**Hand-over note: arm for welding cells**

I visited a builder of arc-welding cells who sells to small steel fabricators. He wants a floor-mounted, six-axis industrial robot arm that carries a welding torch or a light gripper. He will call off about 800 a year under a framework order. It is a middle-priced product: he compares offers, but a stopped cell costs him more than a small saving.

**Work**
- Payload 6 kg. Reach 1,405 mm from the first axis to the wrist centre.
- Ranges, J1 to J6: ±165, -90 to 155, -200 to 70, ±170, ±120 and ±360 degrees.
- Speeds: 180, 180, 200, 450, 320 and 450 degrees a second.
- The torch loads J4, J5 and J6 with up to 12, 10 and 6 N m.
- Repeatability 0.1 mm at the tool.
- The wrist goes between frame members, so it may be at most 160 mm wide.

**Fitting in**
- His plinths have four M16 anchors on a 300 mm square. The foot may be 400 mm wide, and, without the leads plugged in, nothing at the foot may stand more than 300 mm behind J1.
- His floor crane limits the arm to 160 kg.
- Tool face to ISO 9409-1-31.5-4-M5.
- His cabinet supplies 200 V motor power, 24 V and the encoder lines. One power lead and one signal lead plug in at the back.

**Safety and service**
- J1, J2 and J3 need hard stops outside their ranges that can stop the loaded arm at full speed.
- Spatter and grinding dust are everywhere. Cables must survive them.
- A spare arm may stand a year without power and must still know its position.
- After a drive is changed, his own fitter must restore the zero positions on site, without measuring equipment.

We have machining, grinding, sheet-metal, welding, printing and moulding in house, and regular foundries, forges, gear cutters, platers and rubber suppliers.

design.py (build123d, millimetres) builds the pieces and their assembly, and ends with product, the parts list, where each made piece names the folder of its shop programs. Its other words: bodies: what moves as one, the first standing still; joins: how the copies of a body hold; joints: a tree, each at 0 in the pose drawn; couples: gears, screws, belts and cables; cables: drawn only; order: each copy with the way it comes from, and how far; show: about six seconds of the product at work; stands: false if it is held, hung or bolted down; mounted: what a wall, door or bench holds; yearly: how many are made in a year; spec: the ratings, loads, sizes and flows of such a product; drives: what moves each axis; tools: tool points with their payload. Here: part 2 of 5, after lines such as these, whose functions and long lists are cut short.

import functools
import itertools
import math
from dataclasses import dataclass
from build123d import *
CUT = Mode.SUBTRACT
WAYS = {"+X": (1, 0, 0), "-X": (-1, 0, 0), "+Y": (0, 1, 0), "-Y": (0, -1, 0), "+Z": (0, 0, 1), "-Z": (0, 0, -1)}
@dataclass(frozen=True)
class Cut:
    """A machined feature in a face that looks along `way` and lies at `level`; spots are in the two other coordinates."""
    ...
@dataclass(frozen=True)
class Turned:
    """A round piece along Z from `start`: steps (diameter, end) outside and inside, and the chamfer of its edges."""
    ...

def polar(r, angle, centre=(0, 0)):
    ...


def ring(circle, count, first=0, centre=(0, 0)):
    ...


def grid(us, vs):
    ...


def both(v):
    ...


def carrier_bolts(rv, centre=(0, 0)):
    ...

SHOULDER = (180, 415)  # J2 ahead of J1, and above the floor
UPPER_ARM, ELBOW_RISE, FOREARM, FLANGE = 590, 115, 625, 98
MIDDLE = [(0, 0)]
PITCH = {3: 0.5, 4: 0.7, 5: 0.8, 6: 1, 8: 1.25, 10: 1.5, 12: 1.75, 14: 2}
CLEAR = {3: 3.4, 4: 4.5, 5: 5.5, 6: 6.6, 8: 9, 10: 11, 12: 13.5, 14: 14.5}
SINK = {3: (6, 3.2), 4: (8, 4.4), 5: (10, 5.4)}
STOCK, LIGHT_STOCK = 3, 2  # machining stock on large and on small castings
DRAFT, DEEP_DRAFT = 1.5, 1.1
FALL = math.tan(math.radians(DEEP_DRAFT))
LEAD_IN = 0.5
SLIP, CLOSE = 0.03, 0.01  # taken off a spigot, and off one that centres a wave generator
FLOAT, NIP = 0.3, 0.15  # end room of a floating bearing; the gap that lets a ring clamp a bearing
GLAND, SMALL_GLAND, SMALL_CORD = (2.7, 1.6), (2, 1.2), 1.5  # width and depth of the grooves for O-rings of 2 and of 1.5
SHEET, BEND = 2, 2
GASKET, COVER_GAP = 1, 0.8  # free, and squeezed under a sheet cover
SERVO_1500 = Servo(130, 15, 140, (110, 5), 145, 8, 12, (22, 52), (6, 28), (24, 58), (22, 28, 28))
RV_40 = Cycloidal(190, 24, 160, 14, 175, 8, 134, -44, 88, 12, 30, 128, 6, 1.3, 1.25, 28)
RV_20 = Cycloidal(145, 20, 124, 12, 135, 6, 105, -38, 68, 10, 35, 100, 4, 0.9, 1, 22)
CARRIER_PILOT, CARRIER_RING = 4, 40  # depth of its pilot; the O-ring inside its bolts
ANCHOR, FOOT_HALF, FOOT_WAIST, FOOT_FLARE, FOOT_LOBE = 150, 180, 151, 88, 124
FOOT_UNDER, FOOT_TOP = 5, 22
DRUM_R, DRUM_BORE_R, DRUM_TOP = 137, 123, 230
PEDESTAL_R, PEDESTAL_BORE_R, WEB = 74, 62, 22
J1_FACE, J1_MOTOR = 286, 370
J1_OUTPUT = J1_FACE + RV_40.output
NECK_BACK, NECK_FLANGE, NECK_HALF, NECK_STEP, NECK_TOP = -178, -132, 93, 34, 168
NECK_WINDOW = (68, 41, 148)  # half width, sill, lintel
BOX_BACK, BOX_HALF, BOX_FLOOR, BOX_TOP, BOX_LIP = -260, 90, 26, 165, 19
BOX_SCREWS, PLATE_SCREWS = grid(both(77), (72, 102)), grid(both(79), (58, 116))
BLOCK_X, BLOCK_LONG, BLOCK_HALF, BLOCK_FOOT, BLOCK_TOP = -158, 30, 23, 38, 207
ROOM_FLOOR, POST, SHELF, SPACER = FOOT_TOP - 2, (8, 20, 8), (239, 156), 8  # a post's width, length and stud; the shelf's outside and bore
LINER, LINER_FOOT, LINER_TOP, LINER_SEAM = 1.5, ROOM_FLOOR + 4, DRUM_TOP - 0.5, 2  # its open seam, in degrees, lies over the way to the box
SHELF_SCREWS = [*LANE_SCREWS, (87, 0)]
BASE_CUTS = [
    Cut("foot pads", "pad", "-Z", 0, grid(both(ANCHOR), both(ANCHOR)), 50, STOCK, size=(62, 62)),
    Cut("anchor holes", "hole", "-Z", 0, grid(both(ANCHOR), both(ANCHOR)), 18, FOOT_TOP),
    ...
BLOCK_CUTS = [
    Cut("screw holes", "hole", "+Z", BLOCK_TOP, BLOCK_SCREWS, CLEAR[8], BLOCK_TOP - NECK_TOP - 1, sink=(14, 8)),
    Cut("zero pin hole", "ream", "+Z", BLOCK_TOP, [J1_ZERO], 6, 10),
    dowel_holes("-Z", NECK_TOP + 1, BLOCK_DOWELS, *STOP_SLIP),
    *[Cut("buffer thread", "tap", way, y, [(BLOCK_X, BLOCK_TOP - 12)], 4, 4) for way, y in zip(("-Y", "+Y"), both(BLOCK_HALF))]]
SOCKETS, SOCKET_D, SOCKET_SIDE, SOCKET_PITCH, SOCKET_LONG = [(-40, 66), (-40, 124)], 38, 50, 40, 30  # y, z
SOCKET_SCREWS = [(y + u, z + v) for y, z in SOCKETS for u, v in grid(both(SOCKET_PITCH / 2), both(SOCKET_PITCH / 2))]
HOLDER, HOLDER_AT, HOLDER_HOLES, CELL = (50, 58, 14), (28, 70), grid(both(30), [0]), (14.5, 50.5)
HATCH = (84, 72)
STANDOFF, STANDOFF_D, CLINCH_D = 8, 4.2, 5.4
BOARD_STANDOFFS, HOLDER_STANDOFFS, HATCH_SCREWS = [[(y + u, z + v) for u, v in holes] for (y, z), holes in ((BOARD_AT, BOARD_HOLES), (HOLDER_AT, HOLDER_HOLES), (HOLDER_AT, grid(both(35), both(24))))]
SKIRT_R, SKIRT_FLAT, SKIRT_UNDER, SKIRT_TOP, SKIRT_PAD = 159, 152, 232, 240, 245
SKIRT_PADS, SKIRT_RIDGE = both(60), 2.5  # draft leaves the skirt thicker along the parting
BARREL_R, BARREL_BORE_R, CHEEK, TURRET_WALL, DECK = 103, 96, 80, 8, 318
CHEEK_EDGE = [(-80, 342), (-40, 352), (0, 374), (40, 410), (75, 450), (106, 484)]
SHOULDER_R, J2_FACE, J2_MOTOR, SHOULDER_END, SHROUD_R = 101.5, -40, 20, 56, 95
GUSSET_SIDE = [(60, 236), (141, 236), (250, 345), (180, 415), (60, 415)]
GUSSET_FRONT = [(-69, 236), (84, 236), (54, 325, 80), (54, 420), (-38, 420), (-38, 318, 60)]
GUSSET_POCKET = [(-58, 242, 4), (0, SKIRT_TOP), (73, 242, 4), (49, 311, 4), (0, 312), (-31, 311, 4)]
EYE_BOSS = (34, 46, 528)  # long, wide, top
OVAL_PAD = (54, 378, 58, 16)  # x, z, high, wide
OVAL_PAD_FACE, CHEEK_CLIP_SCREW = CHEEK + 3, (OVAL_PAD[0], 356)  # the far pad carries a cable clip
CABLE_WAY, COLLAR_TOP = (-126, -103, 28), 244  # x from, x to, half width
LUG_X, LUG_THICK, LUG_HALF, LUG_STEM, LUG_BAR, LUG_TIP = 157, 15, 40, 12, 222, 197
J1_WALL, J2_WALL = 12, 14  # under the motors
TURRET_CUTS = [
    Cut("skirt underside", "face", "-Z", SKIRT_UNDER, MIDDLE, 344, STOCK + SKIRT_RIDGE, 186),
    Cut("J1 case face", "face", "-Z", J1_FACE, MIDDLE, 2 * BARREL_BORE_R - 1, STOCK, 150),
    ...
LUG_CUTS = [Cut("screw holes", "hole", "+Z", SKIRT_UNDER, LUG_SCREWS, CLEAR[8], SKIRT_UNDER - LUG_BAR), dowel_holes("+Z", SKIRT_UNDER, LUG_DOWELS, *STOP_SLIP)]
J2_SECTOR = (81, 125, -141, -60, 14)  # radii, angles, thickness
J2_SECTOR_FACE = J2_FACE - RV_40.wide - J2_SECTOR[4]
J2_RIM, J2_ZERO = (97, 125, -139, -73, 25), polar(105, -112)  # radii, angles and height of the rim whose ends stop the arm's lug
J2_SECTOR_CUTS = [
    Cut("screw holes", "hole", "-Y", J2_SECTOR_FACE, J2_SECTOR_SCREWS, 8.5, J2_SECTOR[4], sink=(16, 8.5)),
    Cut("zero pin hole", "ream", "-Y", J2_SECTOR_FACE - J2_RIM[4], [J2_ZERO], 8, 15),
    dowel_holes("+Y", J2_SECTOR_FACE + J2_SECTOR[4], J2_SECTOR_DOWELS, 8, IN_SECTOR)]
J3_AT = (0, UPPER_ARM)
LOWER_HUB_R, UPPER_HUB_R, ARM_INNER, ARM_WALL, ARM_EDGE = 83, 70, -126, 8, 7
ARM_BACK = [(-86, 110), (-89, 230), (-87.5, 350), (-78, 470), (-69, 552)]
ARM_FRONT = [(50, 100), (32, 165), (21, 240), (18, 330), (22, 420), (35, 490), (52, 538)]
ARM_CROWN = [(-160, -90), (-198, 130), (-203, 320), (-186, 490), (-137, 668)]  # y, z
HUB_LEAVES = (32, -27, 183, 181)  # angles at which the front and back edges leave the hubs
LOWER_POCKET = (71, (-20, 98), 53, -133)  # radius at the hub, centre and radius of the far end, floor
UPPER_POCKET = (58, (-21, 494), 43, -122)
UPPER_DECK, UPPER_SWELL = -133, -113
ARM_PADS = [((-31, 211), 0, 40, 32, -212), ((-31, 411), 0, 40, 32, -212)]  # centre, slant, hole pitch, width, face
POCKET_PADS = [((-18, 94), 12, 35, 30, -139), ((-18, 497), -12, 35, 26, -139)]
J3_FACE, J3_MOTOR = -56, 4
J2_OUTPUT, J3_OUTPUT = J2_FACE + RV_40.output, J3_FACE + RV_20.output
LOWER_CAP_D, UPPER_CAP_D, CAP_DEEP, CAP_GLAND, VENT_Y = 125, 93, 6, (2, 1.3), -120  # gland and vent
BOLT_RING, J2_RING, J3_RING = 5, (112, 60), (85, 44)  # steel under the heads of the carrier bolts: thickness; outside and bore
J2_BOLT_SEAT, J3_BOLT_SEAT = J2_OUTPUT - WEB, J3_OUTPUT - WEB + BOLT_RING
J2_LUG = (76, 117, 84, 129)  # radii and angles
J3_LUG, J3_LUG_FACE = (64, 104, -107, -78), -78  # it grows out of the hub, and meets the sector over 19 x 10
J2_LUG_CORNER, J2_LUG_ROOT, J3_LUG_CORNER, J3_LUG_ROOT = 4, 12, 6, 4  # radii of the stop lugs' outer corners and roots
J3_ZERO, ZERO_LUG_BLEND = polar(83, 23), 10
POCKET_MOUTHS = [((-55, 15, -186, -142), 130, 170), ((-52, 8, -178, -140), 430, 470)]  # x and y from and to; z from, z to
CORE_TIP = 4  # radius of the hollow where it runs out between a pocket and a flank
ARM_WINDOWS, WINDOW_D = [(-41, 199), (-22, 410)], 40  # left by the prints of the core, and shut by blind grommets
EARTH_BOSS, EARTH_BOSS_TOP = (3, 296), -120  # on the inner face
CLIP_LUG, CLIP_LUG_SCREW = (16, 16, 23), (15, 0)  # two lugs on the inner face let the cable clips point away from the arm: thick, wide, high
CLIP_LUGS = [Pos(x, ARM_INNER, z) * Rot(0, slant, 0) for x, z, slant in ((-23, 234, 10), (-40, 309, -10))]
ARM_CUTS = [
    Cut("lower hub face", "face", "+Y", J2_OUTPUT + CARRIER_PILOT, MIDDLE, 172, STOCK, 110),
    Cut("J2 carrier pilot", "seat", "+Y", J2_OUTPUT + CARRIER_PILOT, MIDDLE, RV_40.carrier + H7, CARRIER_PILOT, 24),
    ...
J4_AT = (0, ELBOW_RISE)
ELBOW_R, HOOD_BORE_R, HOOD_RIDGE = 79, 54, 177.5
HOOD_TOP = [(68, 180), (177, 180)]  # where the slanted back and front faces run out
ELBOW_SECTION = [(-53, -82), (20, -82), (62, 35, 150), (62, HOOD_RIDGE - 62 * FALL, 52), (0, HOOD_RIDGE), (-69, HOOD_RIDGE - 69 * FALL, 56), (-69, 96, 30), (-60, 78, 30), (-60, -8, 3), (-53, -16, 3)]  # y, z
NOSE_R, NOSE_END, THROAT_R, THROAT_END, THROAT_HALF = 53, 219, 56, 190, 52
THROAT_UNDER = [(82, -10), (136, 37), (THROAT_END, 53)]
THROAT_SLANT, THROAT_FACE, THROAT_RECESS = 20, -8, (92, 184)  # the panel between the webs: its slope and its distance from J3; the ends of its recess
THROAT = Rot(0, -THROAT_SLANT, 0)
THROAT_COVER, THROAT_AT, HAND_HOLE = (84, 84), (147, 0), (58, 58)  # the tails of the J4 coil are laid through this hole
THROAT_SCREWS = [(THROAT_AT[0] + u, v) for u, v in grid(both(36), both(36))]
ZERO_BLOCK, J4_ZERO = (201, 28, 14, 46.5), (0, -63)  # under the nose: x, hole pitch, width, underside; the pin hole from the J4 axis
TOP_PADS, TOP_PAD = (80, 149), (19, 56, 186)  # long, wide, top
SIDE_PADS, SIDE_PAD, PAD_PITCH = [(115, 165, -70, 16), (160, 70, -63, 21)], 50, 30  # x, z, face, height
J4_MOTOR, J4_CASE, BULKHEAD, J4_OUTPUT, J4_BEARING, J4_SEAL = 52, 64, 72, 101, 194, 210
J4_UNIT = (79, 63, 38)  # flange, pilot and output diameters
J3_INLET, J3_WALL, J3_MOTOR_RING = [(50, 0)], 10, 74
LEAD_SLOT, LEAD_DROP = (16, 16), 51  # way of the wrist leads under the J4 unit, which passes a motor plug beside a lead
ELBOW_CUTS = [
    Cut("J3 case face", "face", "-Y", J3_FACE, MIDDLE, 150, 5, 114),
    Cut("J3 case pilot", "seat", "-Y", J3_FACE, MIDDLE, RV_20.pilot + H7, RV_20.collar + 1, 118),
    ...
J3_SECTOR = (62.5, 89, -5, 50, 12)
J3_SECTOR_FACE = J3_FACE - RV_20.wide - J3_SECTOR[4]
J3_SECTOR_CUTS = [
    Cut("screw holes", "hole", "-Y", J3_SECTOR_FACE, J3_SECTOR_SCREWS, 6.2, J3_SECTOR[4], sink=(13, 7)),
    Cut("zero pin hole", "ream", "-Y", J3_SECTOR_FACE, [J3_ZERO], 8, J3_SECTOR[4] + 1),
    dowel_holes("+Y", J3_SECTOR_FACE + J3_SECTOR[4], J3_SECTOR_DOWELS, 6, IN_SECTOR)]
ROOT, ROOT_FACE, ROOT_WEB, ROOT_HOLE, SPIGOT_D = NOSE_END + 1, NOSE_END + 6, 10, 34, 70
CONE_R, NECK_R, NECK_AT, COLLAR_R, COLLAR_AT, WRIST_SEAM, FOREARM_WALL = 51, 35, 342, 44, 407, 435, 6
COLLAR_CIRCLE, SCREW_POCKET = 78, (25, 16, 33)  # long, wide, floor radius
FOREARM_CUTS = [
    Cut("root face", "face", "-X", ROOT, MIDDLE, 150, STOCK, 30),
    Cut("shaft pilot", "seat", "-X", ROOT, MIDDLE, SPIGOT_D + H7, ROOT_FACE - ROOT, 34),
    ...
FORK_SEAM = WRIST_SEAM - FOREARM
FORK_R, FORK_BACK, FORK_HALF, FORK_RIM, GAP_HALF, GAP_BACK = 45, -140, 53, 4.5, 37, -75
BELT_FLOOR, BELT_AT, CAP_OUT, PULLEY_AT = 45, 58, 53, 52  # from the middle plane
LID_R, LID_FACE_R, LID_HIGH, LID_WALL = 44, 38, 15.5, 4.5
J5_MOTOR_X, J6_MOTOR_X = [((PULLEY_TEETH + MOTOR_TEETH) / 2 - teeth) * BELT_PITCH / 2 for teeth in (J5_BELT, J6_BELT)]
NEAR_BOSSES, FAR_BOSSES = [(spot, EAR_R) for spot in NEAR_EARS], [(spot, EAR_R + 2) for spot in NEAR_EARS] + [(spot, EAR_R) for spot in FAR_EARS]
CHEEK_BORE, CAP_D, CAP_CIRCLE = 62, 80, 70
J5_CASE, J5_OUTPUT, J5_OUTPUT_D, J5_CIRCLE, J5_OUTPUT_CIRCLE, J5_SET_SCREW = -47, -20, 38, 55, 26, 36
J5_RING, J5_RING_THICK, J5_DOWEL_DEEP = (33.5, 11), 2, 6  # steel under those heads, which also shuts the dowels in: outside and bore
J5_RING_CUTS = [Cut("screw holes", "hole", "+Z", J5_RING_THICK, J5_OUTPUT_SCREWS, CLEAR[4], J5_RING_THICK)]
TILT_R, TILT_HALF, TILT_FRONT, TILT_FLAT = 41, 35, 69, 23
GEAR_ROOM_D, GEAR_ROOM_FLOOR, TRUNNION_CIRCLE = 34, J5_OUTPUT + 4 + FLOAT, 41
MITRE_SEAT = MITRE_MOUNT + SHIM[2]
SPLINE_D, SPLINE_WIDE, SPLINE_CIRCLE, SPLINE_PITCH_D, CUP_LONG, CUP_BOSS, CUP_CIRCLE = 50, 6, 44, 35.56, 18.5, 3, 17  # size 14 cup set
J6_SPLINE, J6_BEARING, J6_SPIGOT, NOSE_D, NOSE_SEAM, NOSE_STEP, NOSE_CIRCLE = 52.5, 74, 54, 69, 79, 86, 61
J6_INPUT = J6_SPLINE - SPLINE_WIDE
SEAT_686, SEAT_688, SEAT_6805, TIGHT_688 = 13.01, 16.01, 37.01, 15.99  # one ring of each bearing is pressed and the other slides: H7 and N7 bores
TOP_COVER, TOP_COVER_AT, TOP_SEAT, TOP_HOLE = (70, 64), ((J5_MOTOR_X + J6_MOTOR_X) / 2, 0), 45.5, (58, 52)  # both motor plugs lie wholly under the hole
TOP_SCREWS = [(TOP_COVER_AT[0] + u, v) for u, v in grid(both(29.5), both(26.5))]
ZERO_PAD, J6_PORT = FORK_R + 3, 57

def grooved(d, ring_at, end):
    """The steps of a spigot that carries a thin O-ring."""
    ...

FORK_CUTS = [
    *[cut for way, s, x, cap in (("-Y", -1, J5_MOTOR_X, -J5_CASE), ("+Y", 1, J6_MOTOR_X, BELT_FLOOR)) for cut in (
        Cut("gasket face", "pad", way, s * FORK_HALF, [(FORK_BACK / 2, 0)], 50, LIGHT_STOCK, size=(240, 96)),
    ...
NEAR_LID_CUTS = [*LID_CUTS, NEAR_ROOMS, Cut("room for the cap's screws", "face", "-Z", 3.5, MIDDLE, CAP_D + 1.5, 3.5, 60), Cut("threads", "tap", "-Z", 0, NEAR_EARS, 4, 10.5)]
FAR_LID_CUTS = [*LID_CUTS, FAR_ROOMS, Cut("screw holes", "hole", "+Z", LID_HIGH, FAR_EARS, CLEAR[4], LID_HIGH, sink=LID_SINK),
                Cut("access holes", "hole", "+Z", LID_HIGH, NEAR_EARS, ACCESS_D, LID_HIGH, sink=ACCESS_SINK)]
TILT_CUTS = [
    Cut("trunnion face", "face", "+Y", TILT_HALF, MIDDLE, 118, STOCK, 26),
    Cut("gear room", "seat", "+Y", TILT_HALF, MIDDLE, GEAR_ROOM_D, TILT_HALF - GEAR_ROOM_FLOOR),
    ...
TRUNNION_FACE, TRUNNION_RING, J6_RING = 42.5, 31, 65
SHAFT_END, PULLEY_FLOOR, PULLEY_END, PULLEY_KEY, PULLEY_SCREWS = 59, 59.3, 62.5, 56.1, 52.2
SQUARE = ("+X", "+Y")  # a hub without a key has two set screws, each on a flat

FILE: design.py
MOTOR_PULLEY_CUTS = [Cut("set screw thread", "tap", way, 8.5, [(0, PULLEY_SCREWS)], 4, 6.5) for way in SQUARE]
INPUT_FACE = 39
INPUT_HOUSING = Turned(MITRE_SEAT, [(23, INPUT_FACE), (SPLINE_D - CLOSE, J6_INPUT)], [(TIGHT_688, MITRE_SEAT + 5), (13.5, 35), (TIGHT_688, 42), (37, J6_INPUT)], 0.3)
INPUT_HOUSING_CUTS = [Cut("screw holes", "hole", "+Z", J6_INPUT, ring(SPLINE_CIRCLE, 6), CLEAR[3], 8)]
NOSE_GLAND = NOSE_SEAM + NIP - SMALL_GLAND[1]
J6_HOUSING = Turned(44, [*grooved(J6_SPIGOT, J6_RING, TILT_FRONT), (NOSE_D, NOSE_SEAM)], [(SPLINE_D, J6_SPLINE), (37.5, J6_BEARING), (41, NOSE_GLAND), (41 + 2 * SMALL_GLAND[0], NOSE_SEAM)], 0.3)
J6_HOUSING_CUTS = [Cut("spline threads", "tap", "-Z", J6_SPLINE, ring(SPLINE_CIRCLE, 6), 3, 8), Cut("screw holes", "hole", "+Z", NOSE_SEAM, ring(NOSE_CIRCLE, 6, 30), CLEAR[3], 10),
                   Cut("grease way", "hole", "+Y", J6_SPIGOT / 2, [(0, J6_PORT)], CLEAR[3], 9)]
NOSE_RING = Turned(NOSE_SEAM + NIP, [(NOSE_D, NOSE_STEP), (54.5, 92)], [(41, J6_BEARING + 8), (36, NOSE_STEP - 1), (43, 87), (47, 92)])
NOSE_RING_CUTS = [Cut("screw holes", "hole", "+Z", NOSE_STEP, ring(NOSE_CIRCLE, 6, 30), CLEAR[3], 7, sink=SINK[3])]
HUB_FACE = J6_BEARING + 2
J6_HUB = Turned(J6_BEARING - 5, [(11 - SLIP, J6_SPLINE + CUP_LONG), (30, J6_BEARING), (25, HUB_FACE)], edge=0.3)
J6_HUB_CUTS = [Cut("screw holes", "hole", "+Z", HUB_FACE, ring(CUP_CIRCLE, 6), CLEAR[4], 5)]
# Tool face to ISO 9409-1-31.5-4-M5
TOOL_FLANGE = Turned(HUB_FACE + NIP, [(25, J6_BEARING + 8), (30, NOSE_STEP), (40, FLANGE)], [(0, FLANGE - 5), (20, FLANGE)])
TOOL_FLANGE_CUTS = [
    Cut("tool threads", "tap", "+Z", FLANGE, ring(31.5, 4, 45), 5, 7.5),
    Cut("tool pin hole", "ream", "+Z", FLANGE, ring(31.5, 1, 90), 5, 6),
    Cut("flexspline threads", "tap", "-Z", TOOL_FLANGE.start, ring(CUP_CIRCLE, 6), 4, 9)]
BEARINGS = {"686": (6, 13, 5), "688": (8, 16, 5), "6805": (25, 37, 7), "6912": (60, 85, 13), "crossed": (25, 41, 8)}


# ================================================================ features
def point(way, level, spot):
    """The point at `level` along the axis of `way`, with `spot` as its two other coordinates."""
    p = list(spot)
    p.insert("XYZ".index(way[-1]), level)
    return Vector(*p)


def on(way, level, spot=(0, 0)):
    """A place on a face: z along `way`."""
    return Plane(point(way, level, spot), x_dir=(0, 1, 0) if way[-1] == "X" else (1, 0, 0), z_dir=WAYS[way]).location


def across(axis, level):
    """The sketch plane square to an axis, with the two other coordinates as its own."""
    return {"X": Plane.YZ.offset(level), "Y": Plane.XZ.offset(-level), "Z": Plane.XY.offset(level)}[axis]


def outline(corners):
    """A sketch through corners (u, v) or (u, v, radius)."""
    with BuildSketch() as sketch:
        with BuildLine():
            Polyline(*[c[:2] for c in corners], close=True)
        make_face()
        for u, v, radius in (c for c in corners if len(c) == 3):
            fillet(sketch.vertices().sort_by_distance((u, v, 0))[0], radius)
    return sketch.sketch


def oblong(u0, u1, v0, v1, radius=0):
    return outline([(*c, radius) if radius else c for c in ((u0, v0), (u1, v0), (u1, v1), (u0, v1))])


def panel(centre, size, radius):
    return oblong(*[middle + half for middle, side in zip(centre, size) for half in both(side / 2)], radius)


def oval(centre, pitch, wide, slant=0):
    with BuildSketch() as sketch:
        with Locations(centre):
            SlotCenterToCenter(pitch, wide, rotation=slant) if pitch else Circle(wide / 2)
    return sketch.sketch


def sector(inner, outer, first, last):
    with BuildSketch() as sketch:
        Circle(outer)
        Circle(inner, mode=CUT)
        add(outline([(0, 0), polar(2 * outer, first), polar(2 * outer, last)]), mode=Mode.INTERSECT)
    return sketch.sketch


def pear(centre, radius, far, far_radius):
    """Two circles and their common tangents."""
    heading = math.degrees(math.atan2(far[1] - centre[1], far[0] - centre[0]))
    spread = math.degrees(math.acos((radius - far_radius) / math.dist(centre, far)))
    a, b, c, d = [polar(r, heading + s * spread, at) for r, at, s in ((radius, centre, 1), (radius, centre, -1), (far_radius, far, -1), (far_radius, far, 1))]
    with BuildSketch() as sketch:
        with BuildLine():
            ThreePointArc(a, polar(-radius, heading, centre), b)
            Line(b, c)
            ThreePointArc(c, polar(far_radius, heading, far), d)
            Line(d, a)
        make_face()
    return sketch.sketch


def keyhole(centre, radius, far, far_radius, blend):
    """A circle with a round-ended slot blended into it."""
    middle = [(a + b) / 2 for a, b in zip(centre, far)]
    with BuildSketch() as sketch:
        add(oval(centre, 0, 2 * radius))
        add(oval(tuple(middle), math.dist(centre, far), 2 * far_radius, math.degrees(math.atan2(far[1] - centre[1], far[0] - centre[0]))))
        fillet(sketch.vertices().sort_by_distance((*middle, 0))[:2], blend)
    return sketch.sketch


def octagon(side, corner):
    a, b = side / 2, side / 2 - corner
    return outline([(a, -b), (a, b), (b, a), (-b, a), (-a, b), (-a, -b), (-b, -a), (b, -a)])


def prism(sketch, axis, start, end, mode=Mode.ADD, taper=0, edge=0):
    """Extrudes a sketch along an axis, with draft, and with a radius round its far end."""
    way = point(axis, math.copysign(1, end - start), (0, 0))
    with BuildPart(mode=Mode.PRIVATE) as feature:
        extrude(across(axis, start) * sketch, abs(end - start), dir=way)
        if taper:
            draft([f for f in feature.faces() if abs(f.normal_at().dot(way)) < 0.5], Plane(point(axis, start, (0, 0)), z_dir=way), taper)
        if edge:
            fillet(feature.faces().sort_by(Axis((0, 0, 0), way))[-1].edges(), edge)
    add(feature.part, mode=mode)


def parted(sketch, axis, low, high, mode=Mode.ADD, edge=0):
    """Extrudes a sketch both ways from the parting of its mould, with draft."""
    with BuildPart(mode=Mode.PRIVATE) as feature:
        for end in (low, high):
            prism(sketch, axis, 0, end, taper=DEEP_DRAFT, edge=edge)
    add(feature.part, mode=mode)


def spun(corners):
    """The solid of revolution of corners (radius, z) about Z."""
    with BuildPart(mode=Mode.PRIVATE) as feature:
        revolve(Plane.XZ * outline(corners), Axis.Z)
    return feature.part


def revolved(corners, axis="Z", centre=(0, 0), mode=Mode.ADD):
    add(on("+" + axis, 0, centre) * spun(corners), mode=mode)


def rod(d, start, end, spots=MIDDLE, axis="Z", mode=Mode.ADD):
    with Locations(*[on("+" + axis, (start + end) / 2, spot) for spot in spots]):
        Cylinder(d / 2, abs(end - start), mode=mode)


def drilling(cut):
    """Diameter and full depth of the drill that opens a hole."""
    if cut.kind == "tap":
        return cut.d - PITCH[cut.d], cut.depth + 2 * PITCH[cut.d]
    return (round(cut.d - 0.2, 1), cut.depth + 1) if cut.kind == "ream" else (cut.d, cut.depth + 0.5)


def section_of(cut):
    """Half the section of what a round cut takes away, with its face on z = 0."""
    r = cut.d / 2
    if cut.kind == "face":
        return [(cut.cored / 2, 0), (r, 0), (r, cut.depth), (cut.cored / 2, cut.depth)]
    if cut.kind in ("groove", "back"):
        return [(cut.cored / 2, 0), (r, 0), (r, -cut.depth), (cut.cored / 2, -cut.depth)]
    if cut.kind == "seat":
        return [(0, 0), (0, -cut.depth), (r, -cut.depth), (r, -LEAD_IN), (r + LEAD_IN, 0)]
    drill, deep = drilling(cut)
    wide, step = cut.sink or (cut.d, cut.depth)
    mouth = [(drill / 2, -step), (wide / 2, -step), (wide / 2, 0)] if wide > drill else [(r, 0)]
    return [(0, 0), (0, -deep - drill / 2 * math.tan(math.radians(20))), (drill / 2, -deep), *mouth]


def machine(cuts):
    """Takes faces, seats and holes off the piece that is being built."""
    for cut in cuts:
        if cut.kind == "pad":
            with BuildPart(mode=Mode.PRIVATE) as stock:
                for spot in cut.spots:
                    prism(panel(spot, cut.size, cut.d / 2), cut.way[-1], cut.level, cut.level + sum(WAYS[cut.way]) * cut.depth)
            add((cut.place or Location()) * stock.part, mode=CUT)
        elif cut.kind == "slot":
            prism(oval(*cut.spots, *cut.size, cut.d, 90), cut.way[-1], cut.level + sum(WAYS[cut.way]), cut.level - sum(WAYS[cut.way]) * cut.depth, CUT)
        elif cut.kind == "rebate":
            inner, outer = [oval(*cut.spots, *cut.size, cut.d + more) for more in (0, 20)]
            prism(outer - inner, cut.way[-1], cut.level, cut.level - sum(WAYS[cut.way]) * cut.depth, CUT)
        else:
            tool = spun(section_of(cut))
            add([(cut.place or Location()) * on(cut.way, cut.level, spot) * tool for spot in cut.spots], mode=CUT)


def contour(piece, inside=False):
    """The corners (radius, z) along the outside or the bore of a turned piece, with a chamfer on each edge."""
    steps, sign, c = (piece.inside, -1, piece.edge) if inside else (piece.outside, 1, piece.edge)
    corners, z = [], piece.start
    for k, (d, end) in enumerate(steps):
        r = d / 2
        first, last = [r > 0 and (not 0 <= n < len(steps) or sign * (d - steps[n][0]) > 0) for n in (k - 1, k + 1)]
        corners += [(r - sign * c, z), (r, z + c)] if first else [(r, z)]
        corners += [(r, end - c), (r - sign * c, end)] if last else [(r, end)]
        z = end
    return corners or [(0, piece.start), (0, piece.outside[-1][1])]


def turn(piece):
    revolved(contour(piece) + contour(piece, inside=True)[::-1])


def finished(casting, cuts):
    with BuildPart() as piece:
        add(casting)
        machine(cuts)
    return piece.part


def turned(shape, cuts=()):
    with BuildPart() as piece:
        turn(shape)
        machine(cuts)
    return piece.part


# ================================================================ castings
@functools.cache
def base_body():
    quarter = [(FOOT_WAIST, FOOT_FLARE, 45), (FOOT_HALF, FOOT_LOBE, 30), (FOOT_HALF, FOOT_HALF, 24), (FOOT_LOBE, FOOT_HALF, 30), (FOOT_FLARE, FOOT_WAIST, 45)]
    corners = [(x * c - y * s, x * s + y * c, r) for c, s in ((1, 0), (0, 1), (-1, 0), (0, -1)) for x, y, r in quarter]
    corners = [c for c in corners if c[0] > -FOOT_WAIST or abs(c[1]) > FOOT_LOBE]  # straight under the neck
    back = NECK_BACK - STOCK - 1
    with BuildPart() as neck:  # flange for the connector box, flared into the foot
        flare = [(126, FOOT_UNDER), (125, 35), (NECK_HALF, 36, 24), (NECK_HALF - 2, NECK_TOP, 3)]
        prism(outline(flare + [(-c[0], *c[1:]) for c in flare[::-1]]), "X", NECK_BACK, NECK_FLANGE + 2)
        prism(oblong(NECK_BACK, NECK_FLANGE + 1, -140, 140), "Z", FOOT_UNDER, NECK_TOP, Mode.INTERSECT, DEEP_DRAFT)
    with BuildPart() as base:
        prism(outline(corners), "Z", FOOT_UNDER, FOOT_TOP, taper=DRAFT, edge=2)
        for x, y in BASE_CUTS[0].spots:
            prism(oblong(x - 28, x + 28, y - 28, y + 28, 25), "Z", FOOT_UNDER, -STOCK, taper=DRAFT)
        revolved([(0, FOOT_UNDER), (DRUM_R + 6, FOOT_UNDER), (DRUM_R + 6, FOOT_TOP), (DRUM_R + 0.5, FOOT_TOP, 5), (DRUM_R - 3.5, DRUM_TOP + STOCK), (0, DRUM_TOP + STOCK)])  # draft
        rod(2 * PEDESTAL_R, DRUM_TOP, J1_OUTPUT + CARRIER_PILOT + STOCK)
        add(neck.part)
        prism(oblong(back, -80, *both(BOX_HALF + 1), 2), "Z", FOOT_TOP + 2, BOX_TOP + 1, taper=DEEP_DRAFT)
        prism(oblong(NECK_BACK + 1, -112, -128, 128, 3), "Z", FOOT_UNDER, NECK_STEP, taper=DRAFT, edge=1.5)
        prism(oblong(BLOCK_X - 16, BLOCK_X + 16, -41, 41, 3), "Z", NECK_TOP - 4, NECK_TOP + 1 + LIGHT_STOCK, taper=DRAFT)
    return base.part


@functools.cache
def base_rooms():
    """The cable room round the pedestal with the way to the box, and the hollow of the pedestal"""
    half, sill, lintel = NECK_WINDOW
    top = J1_OUTPUT + CARRIER_PILOT + STOCK
    with BuildPart() as cable_room:
        revolved([(0, J1_OUTPUT - 6), (14, J1_OUTPUT - 6, 2), (15, top - 5), (62, top - 5), (63, top), (PEDESTAL_R, top), (PEDESTAL_R, ROOM_FLOOR, 5),
                  (DRUM_BORE_R, ROOM_FLOOR, LINER_FOOT - ROOM_FLOOR), (DRUM_BORE_R, DRUM_TOP + STOCK), (DRUM_BORE_R - 4, top + 30), (0, top + 30)])
        prism(oblong(-half, half, sill, lintel, 10), "X", -90, NECK_BACK - 20)
    with BuildPart() as hollow:
        revolved([(0, -30), (PEDESTAL_BORE_R - 3, -30), (PEDESTAL_BORE_R, FOOT_UNDER), (PEDESTAL_BORE_R, J1_OUTPUT - WEB - LIGHT_STOCK, 6), (0, J1_OUTPUT - WEB - LIGHT_STOCK)])
    return cable_room.part, hollow.part


def make_base():
    with BuildPart() as base:
        add(base_body())
        add(base_rooms(), mode=CUT)
        machine(BASE_CUTS)
    return base.part


def cored(body, rooms):
    with BuildPart() as casting:
        add(body)
        for room in rooms:
            add(room, mode=CUT)
    return casting.part


def turret_tower():
    """The barrel, flattened into two cheeks beside the J1 motor."""
    with BuildPart() as tower:
        rod(2 * BARREL_R, SKIRT_UNDER, 505)
        for s in (-1, 1):
            prism(outline([(s * (BARREL_R + 1), 296), (s * BARREL_R, 314, 14), (s * CHEEK, 321, 12), (s * CHEEK, 498), (0, 500), (0, 510), (s * 120, 510), (s * 120, 296)]), "X", -110, 110, CUT)
    return tower.part

@functools.cache
def turret_body():
    """Parted on its middle plane, from which all walls have draft."""
    under, ridge = SKIRT_UNDER - STOCK - SKIRT_RIDGE, SKIRT_TOP + SKIRT_RIDGE
    with BuildSketch() as sky:  # all that lies above the cheeks' curved edge
        with BuildLine():
            Spline(*CHEEK_EDGE)
            Polyline(CHEEK_EDGE[-1], (106, 520), (-120, 520), (-120, DECK - 1), (CHEEK_EDGE[0][0], DECK - 1), CHEEK_EDGE[0])
        make_face()
    with BuildSketch() as between_cheeks:
        Circle(BARREL_R - TURRET_WALL)
        Rectangle(300, 2 * (CHEEK - TURRET_WALL), mode=Mode.INTERSECT)
    with BuildPart() as well:
        prism(between_cheeks.sketch, "Z", DECK - 1, 510)
        prism(sky.sketch, "Y", -110, 110)
        parted(oblong(-130, 130, 300, DECK + 1.5), "Y", -120, 120, CUT)
    with BuildPart() as gussets:
        parted(outline(GUSSET_SIDE), "Y", -100, 100)
        prism(outline(GUSSET_FRONT), "X", 50, 260, Mode.INTERSECT)
        prism(outline(GUSSET_POCKET), "X", 50, 260, CUT)
        rod(2 * BARREL_R - 6, 220, 430, mode=CUT)
    with BuildPart() as skirt:
        parted(oblong(-170, 170, under, ridge), "Y", *both(SKIRT_FLAT))
        for x, s in grid(SKIRT_PADS, (-1, 1)):
            high = SKIRT_PAD + FALL * (SKIRT_FLAT - 60)
            prism(outline([(x - 19, 236), (x + 19, 236), (x + 15, high, 3.5), (x - 15, high, 3.5)]), "Y", s * 60, s * SKIRT_FLAT, taper=DEEP_DRAFT)
        rod(2 * SKIRT_R, 220, 250, mode=Mode.INTERSECT)
    with BuildPart() as motor_stand:
        prism(octagon(SERVO_1500.side, SERVO_1500.corner), "Z", DECK - 2, J1_MOTOR + STOCK + 1)
        parted(oblong(*both(SERVO_1500.side / 2 - 0.1), 300, J1_MOTOR + STOCK), "Y", -70, 70, Mode.INTERSECT)
    with BuildPart() as turret:
        add(turret_tower())
        add(well.part, mode=CUT)
        add(skirt.part)
        revolved([(98, 236), (BARREL_R + 9, 236), (BARREL_R + 9, SKIRT_TOP), (BARREL_R, ridge + 0.5, 5), (BARREL_R - 0.5, ridge + 9), (98, ridge + 9)])
        add(gussets.part)
        parted(oval(SHOULDER, 0, 2 * SHOULDER_R), "Y", J2_FACE - STOCK, SHOULDER_END, edge=1.5)
        long, wide, top = EYE_BOSS
        parted(oblong(SHOULDER[0] - long / 2, SHOULDER[0] + long / 2, top - 25, top + LIGHT_STOCK, 2), "Y", *both(wide / 2), edge=1)
        x, z, high, wide = OVAL_PAD
        for s in (-1, 1):
            prism(oval((x, z), high - wide, wide, 90), "Y", s * (CHEEK - 4), s * OVAL_PAD_FACE, taper=DRAFT, edge=1.5)
        add(motor_stand.part)
        parted(oblong(140, LUG_X + 9, under, SKIRT_PAD + 4, 2.5), "Y", *both(LUG_HALF + 2), edge=1)
        parted(oblong(-146, -100, SKIRT_UNDER, COLLAR_TOP + STOCK, 2), "Y", -57, 57)
    return turret.part


@functools.cache
def turret_rooms():
    """Cores with their prints: the rooms of the J1 reducer, the J2 reducer and the J2 motor, and the cable way"""
    low, bore, seat = SKIRT_UNDER - 40, RV_40.pilot / 2 - STOCK, J2_MOTOR + STOCK
    j1 = spun([(0, low - 2), (BARREL_BORE_R, low), (BARREL_BORE_R, J1_FACE - STOCK), (bore, J1_FACE - STOCK + 0.5), (bore, J1_FACE + 22, 3), (57, J1_FACE + 22.5, 5),
               (57, J1_MOTOR - J1_WALL, 3), (52, J1_MOTOR - J1_WALL + 0.5), (52, 400), (0, 401)])
    j2 = spun([(0, J2_FACE - 30), (bore - 1, J2_FACE - 30), (bore, J2_FACE - STOCK), (bore - 0.5, J2_FACE + 21, 3), (64, J2_FACE + 21, 3), (63.5, J2_MOTOR - J2_WALL, 5), (52.5, J2_MOTOR - J2_WALL), (52, seat), (0, seat)])
    motor = spun([(0, seat), (80, seat), (80.5, J2_MOTOR - 3), (SHROUD_R, J2_MOTOR - 3), (SHROUD_R + 0.8, SHOULDER_END), (SHROUD_R, SHOULDER_END + 30), (0, SHOULDER_END + 30)])
    with BuildPart() as cable_way:
        prism(oblong(CABLE_WAY[0], CABLE_WAY[1] - 0.5, *both(CABLE_WAY[2]), 6), "Z", low, COLLAR_TOP + 10)
        parted(oblong(-140, -90, low + 15, COLLAR_TOP + STOCK), "Y", -40, 40, Mode.INTERSECT)
    return j1, on("+Y", 0, SHOULDER) * j2, on("+Y", 0, SHOULDER) * motor, cable_way.part


def make_turret():
    return finished(cored(turret_body(), turret_rooms()), TURRET_CUTS)


def arm_outline(inset=0):
    """The bowed side view of the upper arm."""
    low, high = LOWER_HUB_R - inset, UPPER_HUB_R - inset
    a, b, c, d = HUB_LEAVES
    with BuildSketch() as side:
        with BuildLine():
            Spline(polar(low, a), *[(x - inset, z) for x, z in ARM_FRONT], polar(high, b, J3_AT), tangents=[polar(1, a + 90), polar(1, b + 90)])
            CenterArc(J3_AT, high, b, c - b)
            Spline(polar(high, c, J3_AT), *[(x + inset, z) for x, z in ARM_BACK[::-1]], polar(low, d), tangents=[polar(1, c + 90), polar(1, d + 90)])
            CenterArc((0, 0), low, d, 360 + a - d)
        make_face()
    return side.sketch


def arm_crown(inset=0):
    """All that lies outside the crowned face, seen from the front."""
    crown = [(y + inset, z) for y, z in ARM_CROWN]
    with BuildSketch() as air:
        with BuildLine():
            Spline(*crown)
            Polyline(crown[-1], (-240, crown[-1][1]), (-240, crown[0][1]), crown[0])
        make_face()
    return air.sketch


@functools.cache
def arm_body():
    with BuildPart() as clip_lug:
        prism(oblong(-CLIP_LUG[0], 0, *both(CLIP_LUG[1] / 2), 2), "Y", 0, CLIP_LUG[2], taper=DRAFT, edge=1)
    with BuildPart() as arm:
        loft([across("Y", ARM_INNER) * arm_outline(), across("Y", ARM_INNER - 86) * arm_outline(1.5)], ruled=True)
        prism(arm_crown(), "X", -120, 120, CUT)
        fillet(arm.faces().sort_by_distance((-32, -230, 320))[0].edges(), ARM_EDGE)
        prism(pear(J3_AT, UPPER_HUB_R - 5, UPPER_POCKET[1], 47), "Y", ARM_INNER, UPPER_SWELL, taper=8, edge=6)
        for pocket, floor in ((pear((0, 0), *LOWER_POCKET[:3]), LOWER_POCKET[3]), (keyhole(J3_AT, *UPPER_POCKET[:3], 70), UPPER_POCKET[3])):
            prism(pocket, "Y", -205, floor, CUT, DRAFT, 5)
        fillet([e for w in arm.faces().sort_by_distance((-32, -230, 320))[0].inner_wires() for e in w.edges()], 3)
        prism(oval(J3_AT, 0, 2 * UPPER_HUB_R - 6), "Y", UPPER_POCKET[3] + 2, UPPER_DECK, taper=DRAFT, edge=4)
        for centre, slant, pitch, wide, face in ARM_PADS + POCKET_PADS:
            prism(oval(centre, pitch, wide + 2, slant), "Y", face + 20 - 8 * (centre[1] < 100), face, taper=3, edge=1.5)
        for centre, r, hole, high in (((0, 0), LOWER_HUB_R, J2_ZERO, 11), (J3_AT, UPPER_HUB_R, J3_ZERO, 8)):  # lugs for the zero pins, blended into the hubs
            root, eye = [(centre[0] + k * hole[0], centre[1] + k * hole[1]) for k in (0.65, 1)]
            with BuildSketch(mode=Mode.PRIVATE) as lug:
                add(pear(root, 19, eye, 9))
                add(oval(centre, 0, 2 * r - 2))
                fillet(lug.vertices().sort_by_distance((*root, 0))[:2], ZERO_LUG_BLEND)
                add(oval(centre, 0, 2 * r - 10), mode=CUT)
                add(oval(eye, 0, 76), mode=Mode.INTERSECT)
            prism(lug.sketch, "Y", ARM_INNER, ARM_INNER - high, taper=DRAFT)
        for centre, r, rv, output, bolts, cap in (((0, 0), LOWER_HUB_R, RV_40, J2_OUTPUT, J2_BOLT_SEAT, LOWER_CAP_D), (J3_AT, UPPER_HUB_R, RV_20, J3_OUTPUT, J3_BOLT_SEAT, UPPER_CAP_D)):
            top, dish, seat = output + CARRIER_PILOT + STOCK, rv.carrier / 2 - 4, bolts - LIGHT_STOCK
            revolved([(0, ARM_INNER), (r - 0.3, ARM_INNER), (r - 1.3, top), (dish, top), (dish - 1, top - 5), (15, top - 5), (14, output - 6, 2), (0, output - 6)], "Y", centre)
            revolved([(0, seat), (cap / 2 - 3.4, seat), (cap / 2 - 2.4, UPPER_DECK - 0.5), (0, UPPER_DECK - 0.5)], "Y", centre, CUT)  # room for the bolt heads
        prism(oval(EARTH_BOSS, 0, 17), "Y", ARM_INNER, EARTH_BOSS_TOP, taper=3, edge=1)
        add([place * clip_lug.part for place in CLIP_LUGS])
        with BuildSketch(mode=Mode.PRIVATE) as j2_lug:
            add(sector(*J2_LUG))
            fillet(j2_lug.vertices().sort_by_distance((0, 0, 0))[-2:], J2_LUG_CORNER)
        prism(j2_lug.sketch, "Y", ARM_INNER, J2_OUTPUT, taper=DRAFT)
        inner, outer, first, last = J3_LUG
        j3_lug = outline([polar(inner, first, J3_AT), *[(*polar(outer, a, J3_AT), J3_LUG_CORNER) for a in (first, last)], polar(inner, last, J3_AT)])
        prism(j3_lug, "Y", UPPER_POCKET[3] + 1, J3_LUG_FACE, taper=1, edge=1)
        for foot, radius in ((across("Y", ARM_INNER) * j2_lug.sketch, J2_LUG_ROOT), (across("Y", UPPER_SWELL) * j3_lug, J3_LUG_ROOT)):
            fillet([edge for edge in arm.edges() if foot.distance_to(edge @ 0.5) < 0.1], radius)
    return arm.part


@functools.cache
def arm_room():
    """The hollow follows the round ends of both pockets, and opens into them."""
    with BuildSketch() as side:
        add(arm_outline(ARM_WALL + 1))
        add(oblong(-120, 120, LOWER_POCKET[1][1] + 2 * ARM_WALL, UPPER_POCKET[1][1] - 2 * ARM_WALL), mode=Mode.INTERSECT)
        for _, centre, radius, _ in (LOWER_POCKET, UPPER_POCKET):
            add(oval(centre, 0, 2 * (radius + ARM_WALL)), mode=CUT)
        fillet(side.vertices(), CORE_TIP)
    with BuildPart() as room:
        prism(side.sketch, "Y", ARM_INNER - ARM_WALL, -210)
        prism(arm_crown(ARM_WALL), "X", -120, 120, CUT)
        fillet(room.edges().filter_by(Axis.Y, reverse=True), CORE_TIP - 0.5)
        for sides, start, end in POCKET_MOUTHS:
            prism(oblong(*sides, 14), "Z", start, end)
        rod(WINDOW_D, ARM_INNER - 20, ARM_INNER, ARM_WINDOWS, "Y")
    return room.part


def make_upper_arm():
    with BuildPart() as arm:
        add(arm_body())
        add(arm_room(), mode=CUT)
        machine(ARM_CUTS)
    return arm.part


@functools.cache
def elbow_body():
    """Parted through the J4 axis, with draft to both sides."""
    back, front = [math.degrees(math.atan2(z, x) + s * math.acos(ELBOW_R / math.hypot(x, z))) for (x, z), s in zip(HOOD_TOP, (1, -1))]
    with BuildSketch() as side:
        with BuildLine():
            CenterArc((0, 0), ELBOW_R, back, 360 + front - back)
            Polyline(polar(ELBOW_R, front), *HOOD_TOP[::-1], polar(ELBOW_R, back))
        make_face()
    with BuildSketch() as web:
        with BuildLine():
            ThreePointArc(*THROAT_UNDER)
            Polyline(THROAT_UNDER[-1], (THROAT_END, ELBOW_RISE), (70, ELBOW_RISE), THROAT_UNDER[0])
        make_face()
        fillet(web.vertices().sort_by(Axis.Y)[:2], 3)
    with BuildPart() as elbow:
        for end in both(80):
            with BuildPart() as half:
                prism(outline(ELBOW_SECTION), "X", -90, 200)
                prism(side.sketch, "Y", 0, end, Mode.INTERSECT, DEEP_DRAFT)
                fillet([edge for edge in half.edges().filter_by(Axis.X, reverse=True) if all(abs(v.Y) > 1 for v in edge.vertices())], 2)
        revolved([(0, 90), (THROAT_R, 90), (THROAT_R, THROAT_END + 1, 6), (NOSE_R, THROAT_END + 6, 6), (NOSE_R, NOSE_END + STOCK + 1), (0, NOSE_END + STOCK + 1)], "X", J4_AT)
        fillet([edge for edge in elbow.edges(Select.NEW) if edge.geom_type == GeomType.ELLIPSE], 2)
        parted(web.sketch, "Y", *both(THROAT_HALF), edge=2.5)
        prism(oval((0, 0), 0, RV_20.flange + 2), "Y", -40, J3_FACE - STOCK, taper=DRAFT)
        long, wide, top = TOP_PAD
        for x in TOP_PADS:
            parted(oblong(x - long / 2, x + long / 2, 160, top, 2.5), "Y", *both(wide / 2), edge=1.5)
        for x, z, y, high in SIDE_PADS:
            prism(panel((x, z), (SIDE_PAD + 2, high + 2), 4), "Y", -5 if z > ELBOW_RISE else -44, y, taper=DEEP_DRAFT, edge=1)
        with BuildPart():
            x, pitch, wide, under = ZERO_BLOCK
            prism(oval((x, 0), pitch, wide + 0.2, 90), "Z", 72, under - 1)
            parted(oblong(x - wide / 2, x + wide / 2, under, 75, 1.5), "Y", -25, 25, Mode.INTERSECT)
        parted(oblong(-100, NOSE_END + STOCK, -100, 200), "Y", -80, 80, Mode.INTERSECT)
    return elbow.part


@functools.cache
def elbow_rooms():
    """Cores with their prints: the rooms along J4 with the hand hole, the recess between the webs, and the rooms of the J3 reducer and motor"""
    slant, (back, front), bore, seat = math.radians(THROAT_SLANT), THROAT_RECESS, RV_20.pilot / 2 - STOCK, J3_MOTOR + STOCK
    low, high = [x * math.tan(slant) + (THROAT_FACE - LIGHT_STOCK) / math.cos(slant) for x in THROAT_RECESS]
    with BuildPart() as hand_hole:
        prism(panel(THROAT_AT, HAND_HOLE, 14), "Z", THROAT_FACE - 4, THROAT_FACE + 50)
    with BuildPart() as j4:
        revolved([(0, -71), (HOOD_BORE_R, -69), (HOOD_BORE_R, BULKHEAD + 2, 3), (39, BULKHEAD + 2), (39, BULKHEAD - STOCK), (0, BULKHEAD - STOCK)], "X", J4_AT)
        prism(oval((0, ELBOW_RISE - LEAD_DROP), *LEAD_SLOT), "X", 40, 112)
        parted(oval((0, 0), 0, 2 * ELBOW_R - 3), "Y", -70, 70, CUT)
        rod(J4_UNIT[0] + 2, -60, 60, [J4_AT], "X")
        prism(oblong(-30, 30, J3_MOTOR - 3, 24), "Z", 62, 80)
        revolved([(0, 60), (28.5, 60), (28.5, BULKHEAD + 13.5), (HOOD_BORE_R, BULKHEAD + 14, 4), (HOOD_BORE_R, 112, 10), (48, 132, 10), (48, J4_BEARING - 6.5, 4), (39, J4_BEARING - 6), (39, 260), (0, 262)], "X", J4_AT)
        add(THROAT * hand_hole.part)
    with BuildPart() as throat:
        prism(outline([(back, low), (front, high, 1), (front, 0), (back, 0)]), "Y", *both(THROAT_HALF - 8))
    j3 = spun([(0, J3_FACE - 30), (bore - 1, J3_FACE - 30), (bore, J3_FACE - STOCK), (bore - 0.5, J3_FACE + 18, 3), (38.5, J3_FACE + 18, 4), (37.5, J3_MOTOR - J3_WALL, 4), (32.5, J3_MOTOR - J3_WALL), (32, seat), (0, seat)])
    motor = spun([(0, seat), (58, seat), (58.5, J3_MOTOR - 3), (74.4, J3_MOTOR - 3), (72.8, 85), (0, 85)])
    return j4.part, throat.part, on("+Y", 0) * j3, on("+Y", 0) * motor


def make_elbow_housing():
    return finished(cored(elbow_body(), elbow_rooms()), ELBOW_CUTS)


@functools.cache
def forearm_body():
    (long, wide, floor), start, end = SCREW_POCKET, ROOT - STOCK, WRIST_SEAM + STOCK
    with BuildPart() as forearm:
        revolved([(0, start), (CONE_R, start), (CONE_R, ROOT + 2), (NECK_R, NECK_AT, 150), (NECK_R, COLLAR_AT - 7, 8), (COLLAR_R, COLLAR_AT + 1, 5), (COLLAR_R, end), (0, end)], "X")
        prism(pear((0, -42), 14, J4_ZERO, 8), "X", start, ROOT + 8, edge=1.5)
        prism(outline([(start, 0), (start + 1.2, -60), (end - 1.2, -60), (end, 0), (end - 1.2, 60), (start + 1.2, 60)]), "Z", -80, 80, Mode.INTERSECT)  # draft on both ends
        with Locations(on("+X", COLLAR_AT - (long + LIGHT_STOCK) / 2)):
            with PolarLocations(floor + 8, 6):
                Box(16, wide, long - LIGHT_STOCK, mode=CUT)
    return forearm.part


def forearm_room():
    """The bore for the wrist cables, with a core print at each end"""
    web, neck = ROOT_FACE + ROOT_WEB + LIGHT_STOCK, NECK_R - FOREARM_WALL
    return on("+X", 0) * spun([(0, ROOT - 31), (ROOT_HOLE / 2, ROOT - 30), (ROOT_HOLE / 2, web), (CONE_R - FOREARM_WALL - 2, web, 4), (neck, NECK_AT, 100), (neck, COLLAR_AT, 10), (31, COLLAR_AT + 8, 10), (31, WRIST_SEAM + 30), (0, WRIST_SEAM + 31)])


def make_forearm():
    with BuildPart() as forearm:
        add(forearm_body())
        add(forearm_room(), mode=CUT)
        machine(FOREARM_CUTS)
    return forearm.part


def wrist_oval(radius):
    return oval((FORK_BACK / 2, 0), -FORK_BACK, 2 * radius)


def ear(spot, wide):
    """A screw's boss, which runs out to the rim of the oval."""
    heading = math.degrees(math.atan2(spot[1], min(spot[0] - FORK_BACK, 0)))
    return oval(polar(8, heading, spot), 16, wide, heading)


@functools.cache
def fork_body():
    """Parted on its middle plane, with draft in the gap."""
    half = FORK_HALF + LIGHT_STOCK
    plan = [(FORK_SEAM - STOCK, -70), (80, -70), (80, -GAP_HALF), (GAP_BACK + 0.5, -GAP_HALF, 18), (GAP_BACK + 0.5, GAP_HALF, 2), (80, GAP_HALF), (80, 70), (FORK_SEAM - STOCK, 70)]
    with BuildPart() as fork:
        prism(wrist_oval(FORK_R), "Y", -half, half)
        rod(2 * COLLAR_R, FORK_SEAM - STOCK - 1, FORK_BACK, axis="X")
        parted(outline(plan), "Z", -50, 50, Mode.INTERSECT)
        for s in (-1, 1):  # the seam at the root of the far cheek, which is cast in one with the fork
            prism(outline([(GAP_BACK - 3, s * FORK_R), (GAP_BACK, s * (FORK_R - 1.5)), (GAP_BACK + 3, s * FORK_R)]), "Y", GAP_HALF - 3, FORK_HALF - 2, CUT)
        prism(panel(TOP_COVER_AT, [side + 0.5 for side in TOP_COVER], 8), "Z", 36, TOP_SEAT + LIGHT_STOCK, taper=DRAFT, edge=1)
        prism(oblong(-10, 10, -51, -39, 2), "Z", 42, ZERO_PAD, taper=DRAFT, edge=1)
        prism(oval((FORK_SEAM + 7, 0), 0, 10), "Z", 42, COLLAR_R + 3, taper=DRAFT, edge=1)
    return fork.part


@functools.cache
def fork_rooms():
    """Cores: the motor room with its windows, neck and top hole, and the belt room of each cheek"""
    with BuildSketch() as side:
        add(wrist_oval(FORK_R - 6))
        add(oblong(-200, GAP_BACK, -50, 50), mode=Mode.INTERSECT)
    with BuildPart() as motor_room:
        prism(side.sketch, "Y", -50, 50)
        parted(oblong(-200, GAP_BACK - 4.5, *both(GAP_HALF), 3), "Z", -50, 50, Mode.INTERSECT)
        for spot in TOP_SCREWS:  # bosses keep the threads blind
            prism(oval(spot, 0, 10), "Z", FORK_R, 33, CUT, 3)
        prism(panel(TOP_COVER_AT, [side + 0.5 for side in TOP_HOLE], 12), "Z", 30, TOP_SEAT + 14, taper=DEEP_DRAFT)
        revolved([(0, FORK_SEAM - 36), (31, FORK_SEAM - 34), (31, FORK_BACK - 15), (0, FORK_BACK - 15)], "X")
        parted(oblong(J6_MOTOR_X - 22.5, J5_MOTOR_X + 22, -50, 50), "Z", -22, 22)
        for s, x in ((-1, J5_MOTOR_X), (1, J6_MOTOR_X)):  # lets the motor's socket in
            prism(oblong(x - 6, x + 6, -38, 38, 4), "Y", s * 30, s * 50)
        prism(oblong(-250, 0, -70, 70), "Y", *both(BELT_FLOOR + 1.5), Mode.INTERSECT)
    belt_rooms = []
    for s, bosses in ((-1, NEAR_BOSSES), (1, FAR_BOSSES)):
        floor, rim = s * (BELT_FLOOR + 1.5), s * (FORK_HALF + LIGHT_STOCK)
        with BuildPart() as room:
            prism(wrist_oval(FORK_R - FORK_RIM + 0.2), "Y", rim, floor, taper=DEEP_DRAFT)
            for spot, r in bosses:
                prism(ear(spot, 2 * r + 0.4), "Y", floor, rim, CUT, DRAFT)
            if s < 0:
                rod(CAP_D + 2, J5_CASE - LIGHT_STOCK, floor, axis="Y", mode=CUT)
            rod(CHEEK_BORE - 5, 0, rim, axis="Y")
        belt_rooms.append(room.part)
    return motor_room.part, *belt_rooms


def make_wrist_fork():
    return finished(cored(fork_body(), fork_rooms()), FORK_CUTS)


def cover_casting(bosses):
    with BuildPart() as room:
        loft([across("Z", -LIGHT_STOCK) * wrist_oval(LID_R - LID_WALL), across("Z", LID_HIGH - LID_WALL) * wrist_oval(LID_FACE_R - 3)])
        for spot, r in bosses:
            prism(ear(spot, 2 * r + 1), "Z", LID_HIGH, -LIGHT_STOCK, CUT, 2)
    with BuildPart() as cover:
        prism(wrist_oval(LID_R), "Z", -LIGHT_STOCK, LID_HIGH - 2, taper=4, edge=4)
        prism(wrist_oval(LID_FACE_R + 0.5), "Z", LID_HIGH - 2, LID_HIGH, taper=15, edge=0.8)
        add(room.part, mode=CUT)
    return cover.part


def make_near_wrist_cover():
    return finished(cover_casting(NEAR_BOSSES), NEAR_LID_CUTS)


def make_far_wrist_cover():
    return finished(cover_casting(FAR_BOSSES), FAR_LID_CUTS)


@functools.cache
def tilt_body():
    """Parted through the J5 and J6 axes, with draft up and down."""
    high = TILT_R - 0.5
    with BuildSketch() as barrel:
        with BuildLine():
            for s in (-1, 1):
                ThreePointArc((s * TILT_FLAT, -high), (s * (TILT_HALF - 0.2), 0), (s * TILT_FLAT, high))
                Line((-TILT_FLAT, s * high), (TILT_FLAT, s * high))
        make_face()
        fillet(barrel.vertices(), 6)
    with BuildSketch() as side:  # round in front and square behind
        Circle(TILT_R)
        add(outline([(0, TILT_R), (-50, TILT_R), (-50, -TILT_R), (0, -TILT_R)]))
    with BuildPart() as body:
        for end in both(50):
            with BuildPart() as half:
                prism(side.sketch, "Y", -50, 50)
                prism(oblong(-TILT_R, 80, -TILT_HALF, TILT_HALF + STOCK), "Z", 0, end, Mode.INTERSECT, DEEP_DRAFT)
                fillet(half.edges().filter_by(Axis.Y).sort_by_distance((-TILT_R, 0, end))[0], 3)
                fillet([edge for edge in half.edges().filter_by(Axis.Y, reverse=True) if abs(edge.center().Z) > 1], 1.5)
        prism(barrel.sketch, "X", 0, TILT_FRONT + STOCK + 1)
        parted(oblong(-60, TILT_FRONT + STOCK, -60, 60), "Z", -50, 50, Mode.INTERSECT)
    return body.part


@functools.cache
def tilt_rooms():
    """Cores with their prints: the gear room with the J6 bore, and the room of the J5 unit"""
    gears, unit, bore = [d / 2 - LIGHT_STOCK for d in (GEAR_ROOM_D, CHEEK_BORE + 2, J6_SPIGOT)]
    with BuildPart() as gear_room:
        revolved([(0, GEAR_ROOM_FLOOR + 2), (gears, GEAR_ROOM_FLOOR + 2.5, 2), (gears, TILT_HALF + 30), (0, TILT_HALF + 31)], "Y")
        revolved([(0, 0), (10, 0), (10, 37), (bore, 37.5, 2), (bore, TILT_FRONT + 30), (0, TILT_FRONT + 31.5)], "X")
    return gear_room.part, on("+Y", 0) * spun([(0, -TILT_HALF - 32), (unit, -TILT_HALF - 30), (unit, J5_OUTPUT - 4.6, 2), (0, J5_OUTPUT - 4)])


def make_tilt_body():
    return finished(cored(tilt_body(), tilt_rooms()), TILT_CUTS)


# ================================================================ plate and sheet
def lug_outline():
    half = [(LUG_HALF, SKIRT_UNDER), (LUG_HALF, LUG_BAR, 1), (LUG_STEM, LUG_BAR, 2), (LUG_STEM, LUG_TIP, 1)]
    return outline(half + [(-c[0], *c[1:]) for c in half[::-1]])


def make_j1_stop_lug():
    with BuildPart() as lug:
        prism(lug_outline(), "X", LUG_X - LUG_THICK / 2, LUG_X + LUG_THICK / 2)
        machine(LUG_CUTS)
    return lug.part


def block_outline():
    seat = NECK_TOP + 1
    half = [(BLOCK_FOOT, seat), (BLOCK_FOOT, seat + 8, 2), (BLOCK_HALF, seat + 8, 10), (BLOCK_HALF, BLOCK_TOP, 2)]
    return outline(half + [(-c[0], *c[1:]) for c in half[::-1]])

def make_j1_stop_block():
    with BuildPart() as block:
        prism(block_outline(), "X", BLOCK_X - BLOCK_LONG / 2, BLOCK_X + BLOCK_LONG / 2)
        machine(BLOCK_CUTS)
    return block.part


def stop_sector(sizes, face, cuts, rim=()):
    with BuildPart() as plate:
        prism(sector(*sizes[:4]), "Y", face, face + sizes[4])
        if rim:
            prism(sector(*rim[:4]), "Y", face, face - rim[4])
        machine(cuts)
    return plate.part


def make_j2_sector():
    return stop_sector(J2_SECTOR, J2_SECTOR_FACE, J2_SECTOR_CUTS, J2_RIM)


def make_j3_sector():
    return stop_sector(J3_SECTOR, J3_SECTOR_FACE, J3_SECTOR_CUTS)


def angle_section(corner, u, v, thick=SHEET, bend=BEND):
    """A bent sheet: its outer corner, and the lengths of its legs along both axes."""
    (a, b), s, t = corner, math.copysign(thick, u), math.copysign(thick, v)
    return outline([(a + u, b), (a, b, bend + thick), (a, b + v), (a + s, b + v), (a + s, b + t, bend), (a + u, b + t)])


def make_connector_box():
    with BuildPart() as box:
        for s in (-1, 1):
            prism(angle_section((s * BOX_HALF, BOX_TOP), -s * BOX_HALF, BOX_FLOOR - BOX_TOP), "X", BOX_BACK, NECK_BACK)
            for x, inward in ((BOX_BACK, 1), (NECK_BACK, -1)):  # lips for the screws
                prism(oblong(x, x + inward * 5, 46, 128), "Y", s * 80, s * BOX_HALF, CUT)
                prism(angle_section((x, s * BOX_HALF), inward * 10, -s * BOX_LIP), "Z", 48, 126)
        rod(CLEAR[5], NECK_BACK - SHEET, NECK_BACK, BOX_SCREWS, "X", CUT)
        rod(CLINCH_D, BOX_BACK, BOX_BACK + SHEET, PLATE_SCREWS, "X", CUT)
        for y, z in BOX_SCREWS:  # notches let a key through to the front screws
            prism(oval((y - math.copysign(5, y), z), 10, 10), "X", BOX_BACK, BOX_BACK + SHEET, CUT)
    return box.part


def make_connector_plate():
    """Back and floor of the connector box."""
    out = BOX_BACK - SHEET
    with BuildPart() as plate:
        prism(oblong(-BOX_HALF, BOX_HALF, BOX_FLOOR + 5, BOX_TOP, 3), "X", out, BOX_BACK)
        prism(angle_section((out, BOX_FLOOR), NECK_BACK - out - 0.5, 10), "Y", *both(BOX_HALF - SHEET - 0.5))
        for d, spots in ((CLEAR[4], PLATE_SCREWS), (SOCKET_D + 0.5, SOCKETS), (CLEAR[3], SOCKET_SCREWS), (STANDOFF_D, BOARD_STANDOFFS), (CLINCH_D, HATCH_SCREWS)):
            rod(d, out, BOX_BACK, spots, "X", CUT)
        for size in ((HOLDER[0] + 4, HOLDER[1] + 4), (2 * HOLDER_HOLES[1][0] + 13, 13)):
            prism(panel(HOLDER_AT, size, 3), "X", out, BOX_BACK, CUT)
    return plate.part


def flat_cover(centre, size, *holes, thick=SHEET, opening=()):
    """A sheet on z = 0, with holes (diameter, spots) and an opening (size, radius)."""
    with BuildPart() as cover:
        prism(panel(centre, size, 8), "Z", 0, thick)
        for d, spots in holes:
            rod(d, 0, thick, spots, mode=CUT)
        if opening:
            prism(panel(centre, *opening), "Z", 0, thick, CUT)
    return cover.part


def make_battery_hatch():
    """Carries the cells out of the box, so that they are changed with the power on and the plate shut"""
    return flat_cover(HOLDER_AT, HATCH, (CLEAR[4], HATCH_SCREWS), (STANDOFF_D, HOLDER_STANDOFFS))


def make_throat_cover():
    return flat_cover(THROAT_AT, THROAT_COVER, (CLEAR[4], THROAT_SCREWS))


def make_wrist_top_cover():
    return flat_cover(TOP_COVER_AT, TOP_COVER, (CLEAR[3], TOP_SCREWS))


def make_throat_gasket():
    return flat_cover(THROAT_AT, THROAT_COVER, (CLEAR[4], THROAT_SCREWS), thick=GASKET, opening=(HAND_HOLE, 14))


def make_wrist_top_gasket():
    return flat_cover(TOP_COVER_AT, TOP_COVER, (CLEAR[3], TOP_SCREWS), thick=GASKET, opening=(TOP_HOLE, 12))


def annulus(outside, bore):
    with BuildSketch() as sketch:
        Circle(outside / 2)
        Circle(bore / 2, mode=CUT)
    return sketch.sketch


def bolt_ring_holes(rv):
    return [Cut("bolt holes", "hole", "+Z", BOLT_RING, carrier_bolts(rv), CLEAR[rv.bolt], BOLT_RING)]


def bolt_ring(sizes, holes):
    """Spreads the preload of a reducer's output screws over the cast aluminium"""
    with BuildPart() as washer:
        prism(annulus(*sizes), "Z", 0, holes[0].depth)
        machine(holes)
    return washer.part


def make_j2_bolt_ring():
    return bolt_ring(J2_RING, bolt_ring_holes(RV_40))


def make_j3_bolt_ring():
    return bolt_ring(J3_RING, bolt_ring_holes(RV_20))


def make_j5_bolt_ring():
    return bolt_ring(J5_RING, J5_RING_CUTS)


def make_cable_shelf():
    with BuildPart() as shelf:
        prism(annulus(*SHELF), "Z", 0, SHEET)
        rod(CLEAR[5], 0, SHEET, SHELF_SCREWS, mode=CUT)
    return shelf.part
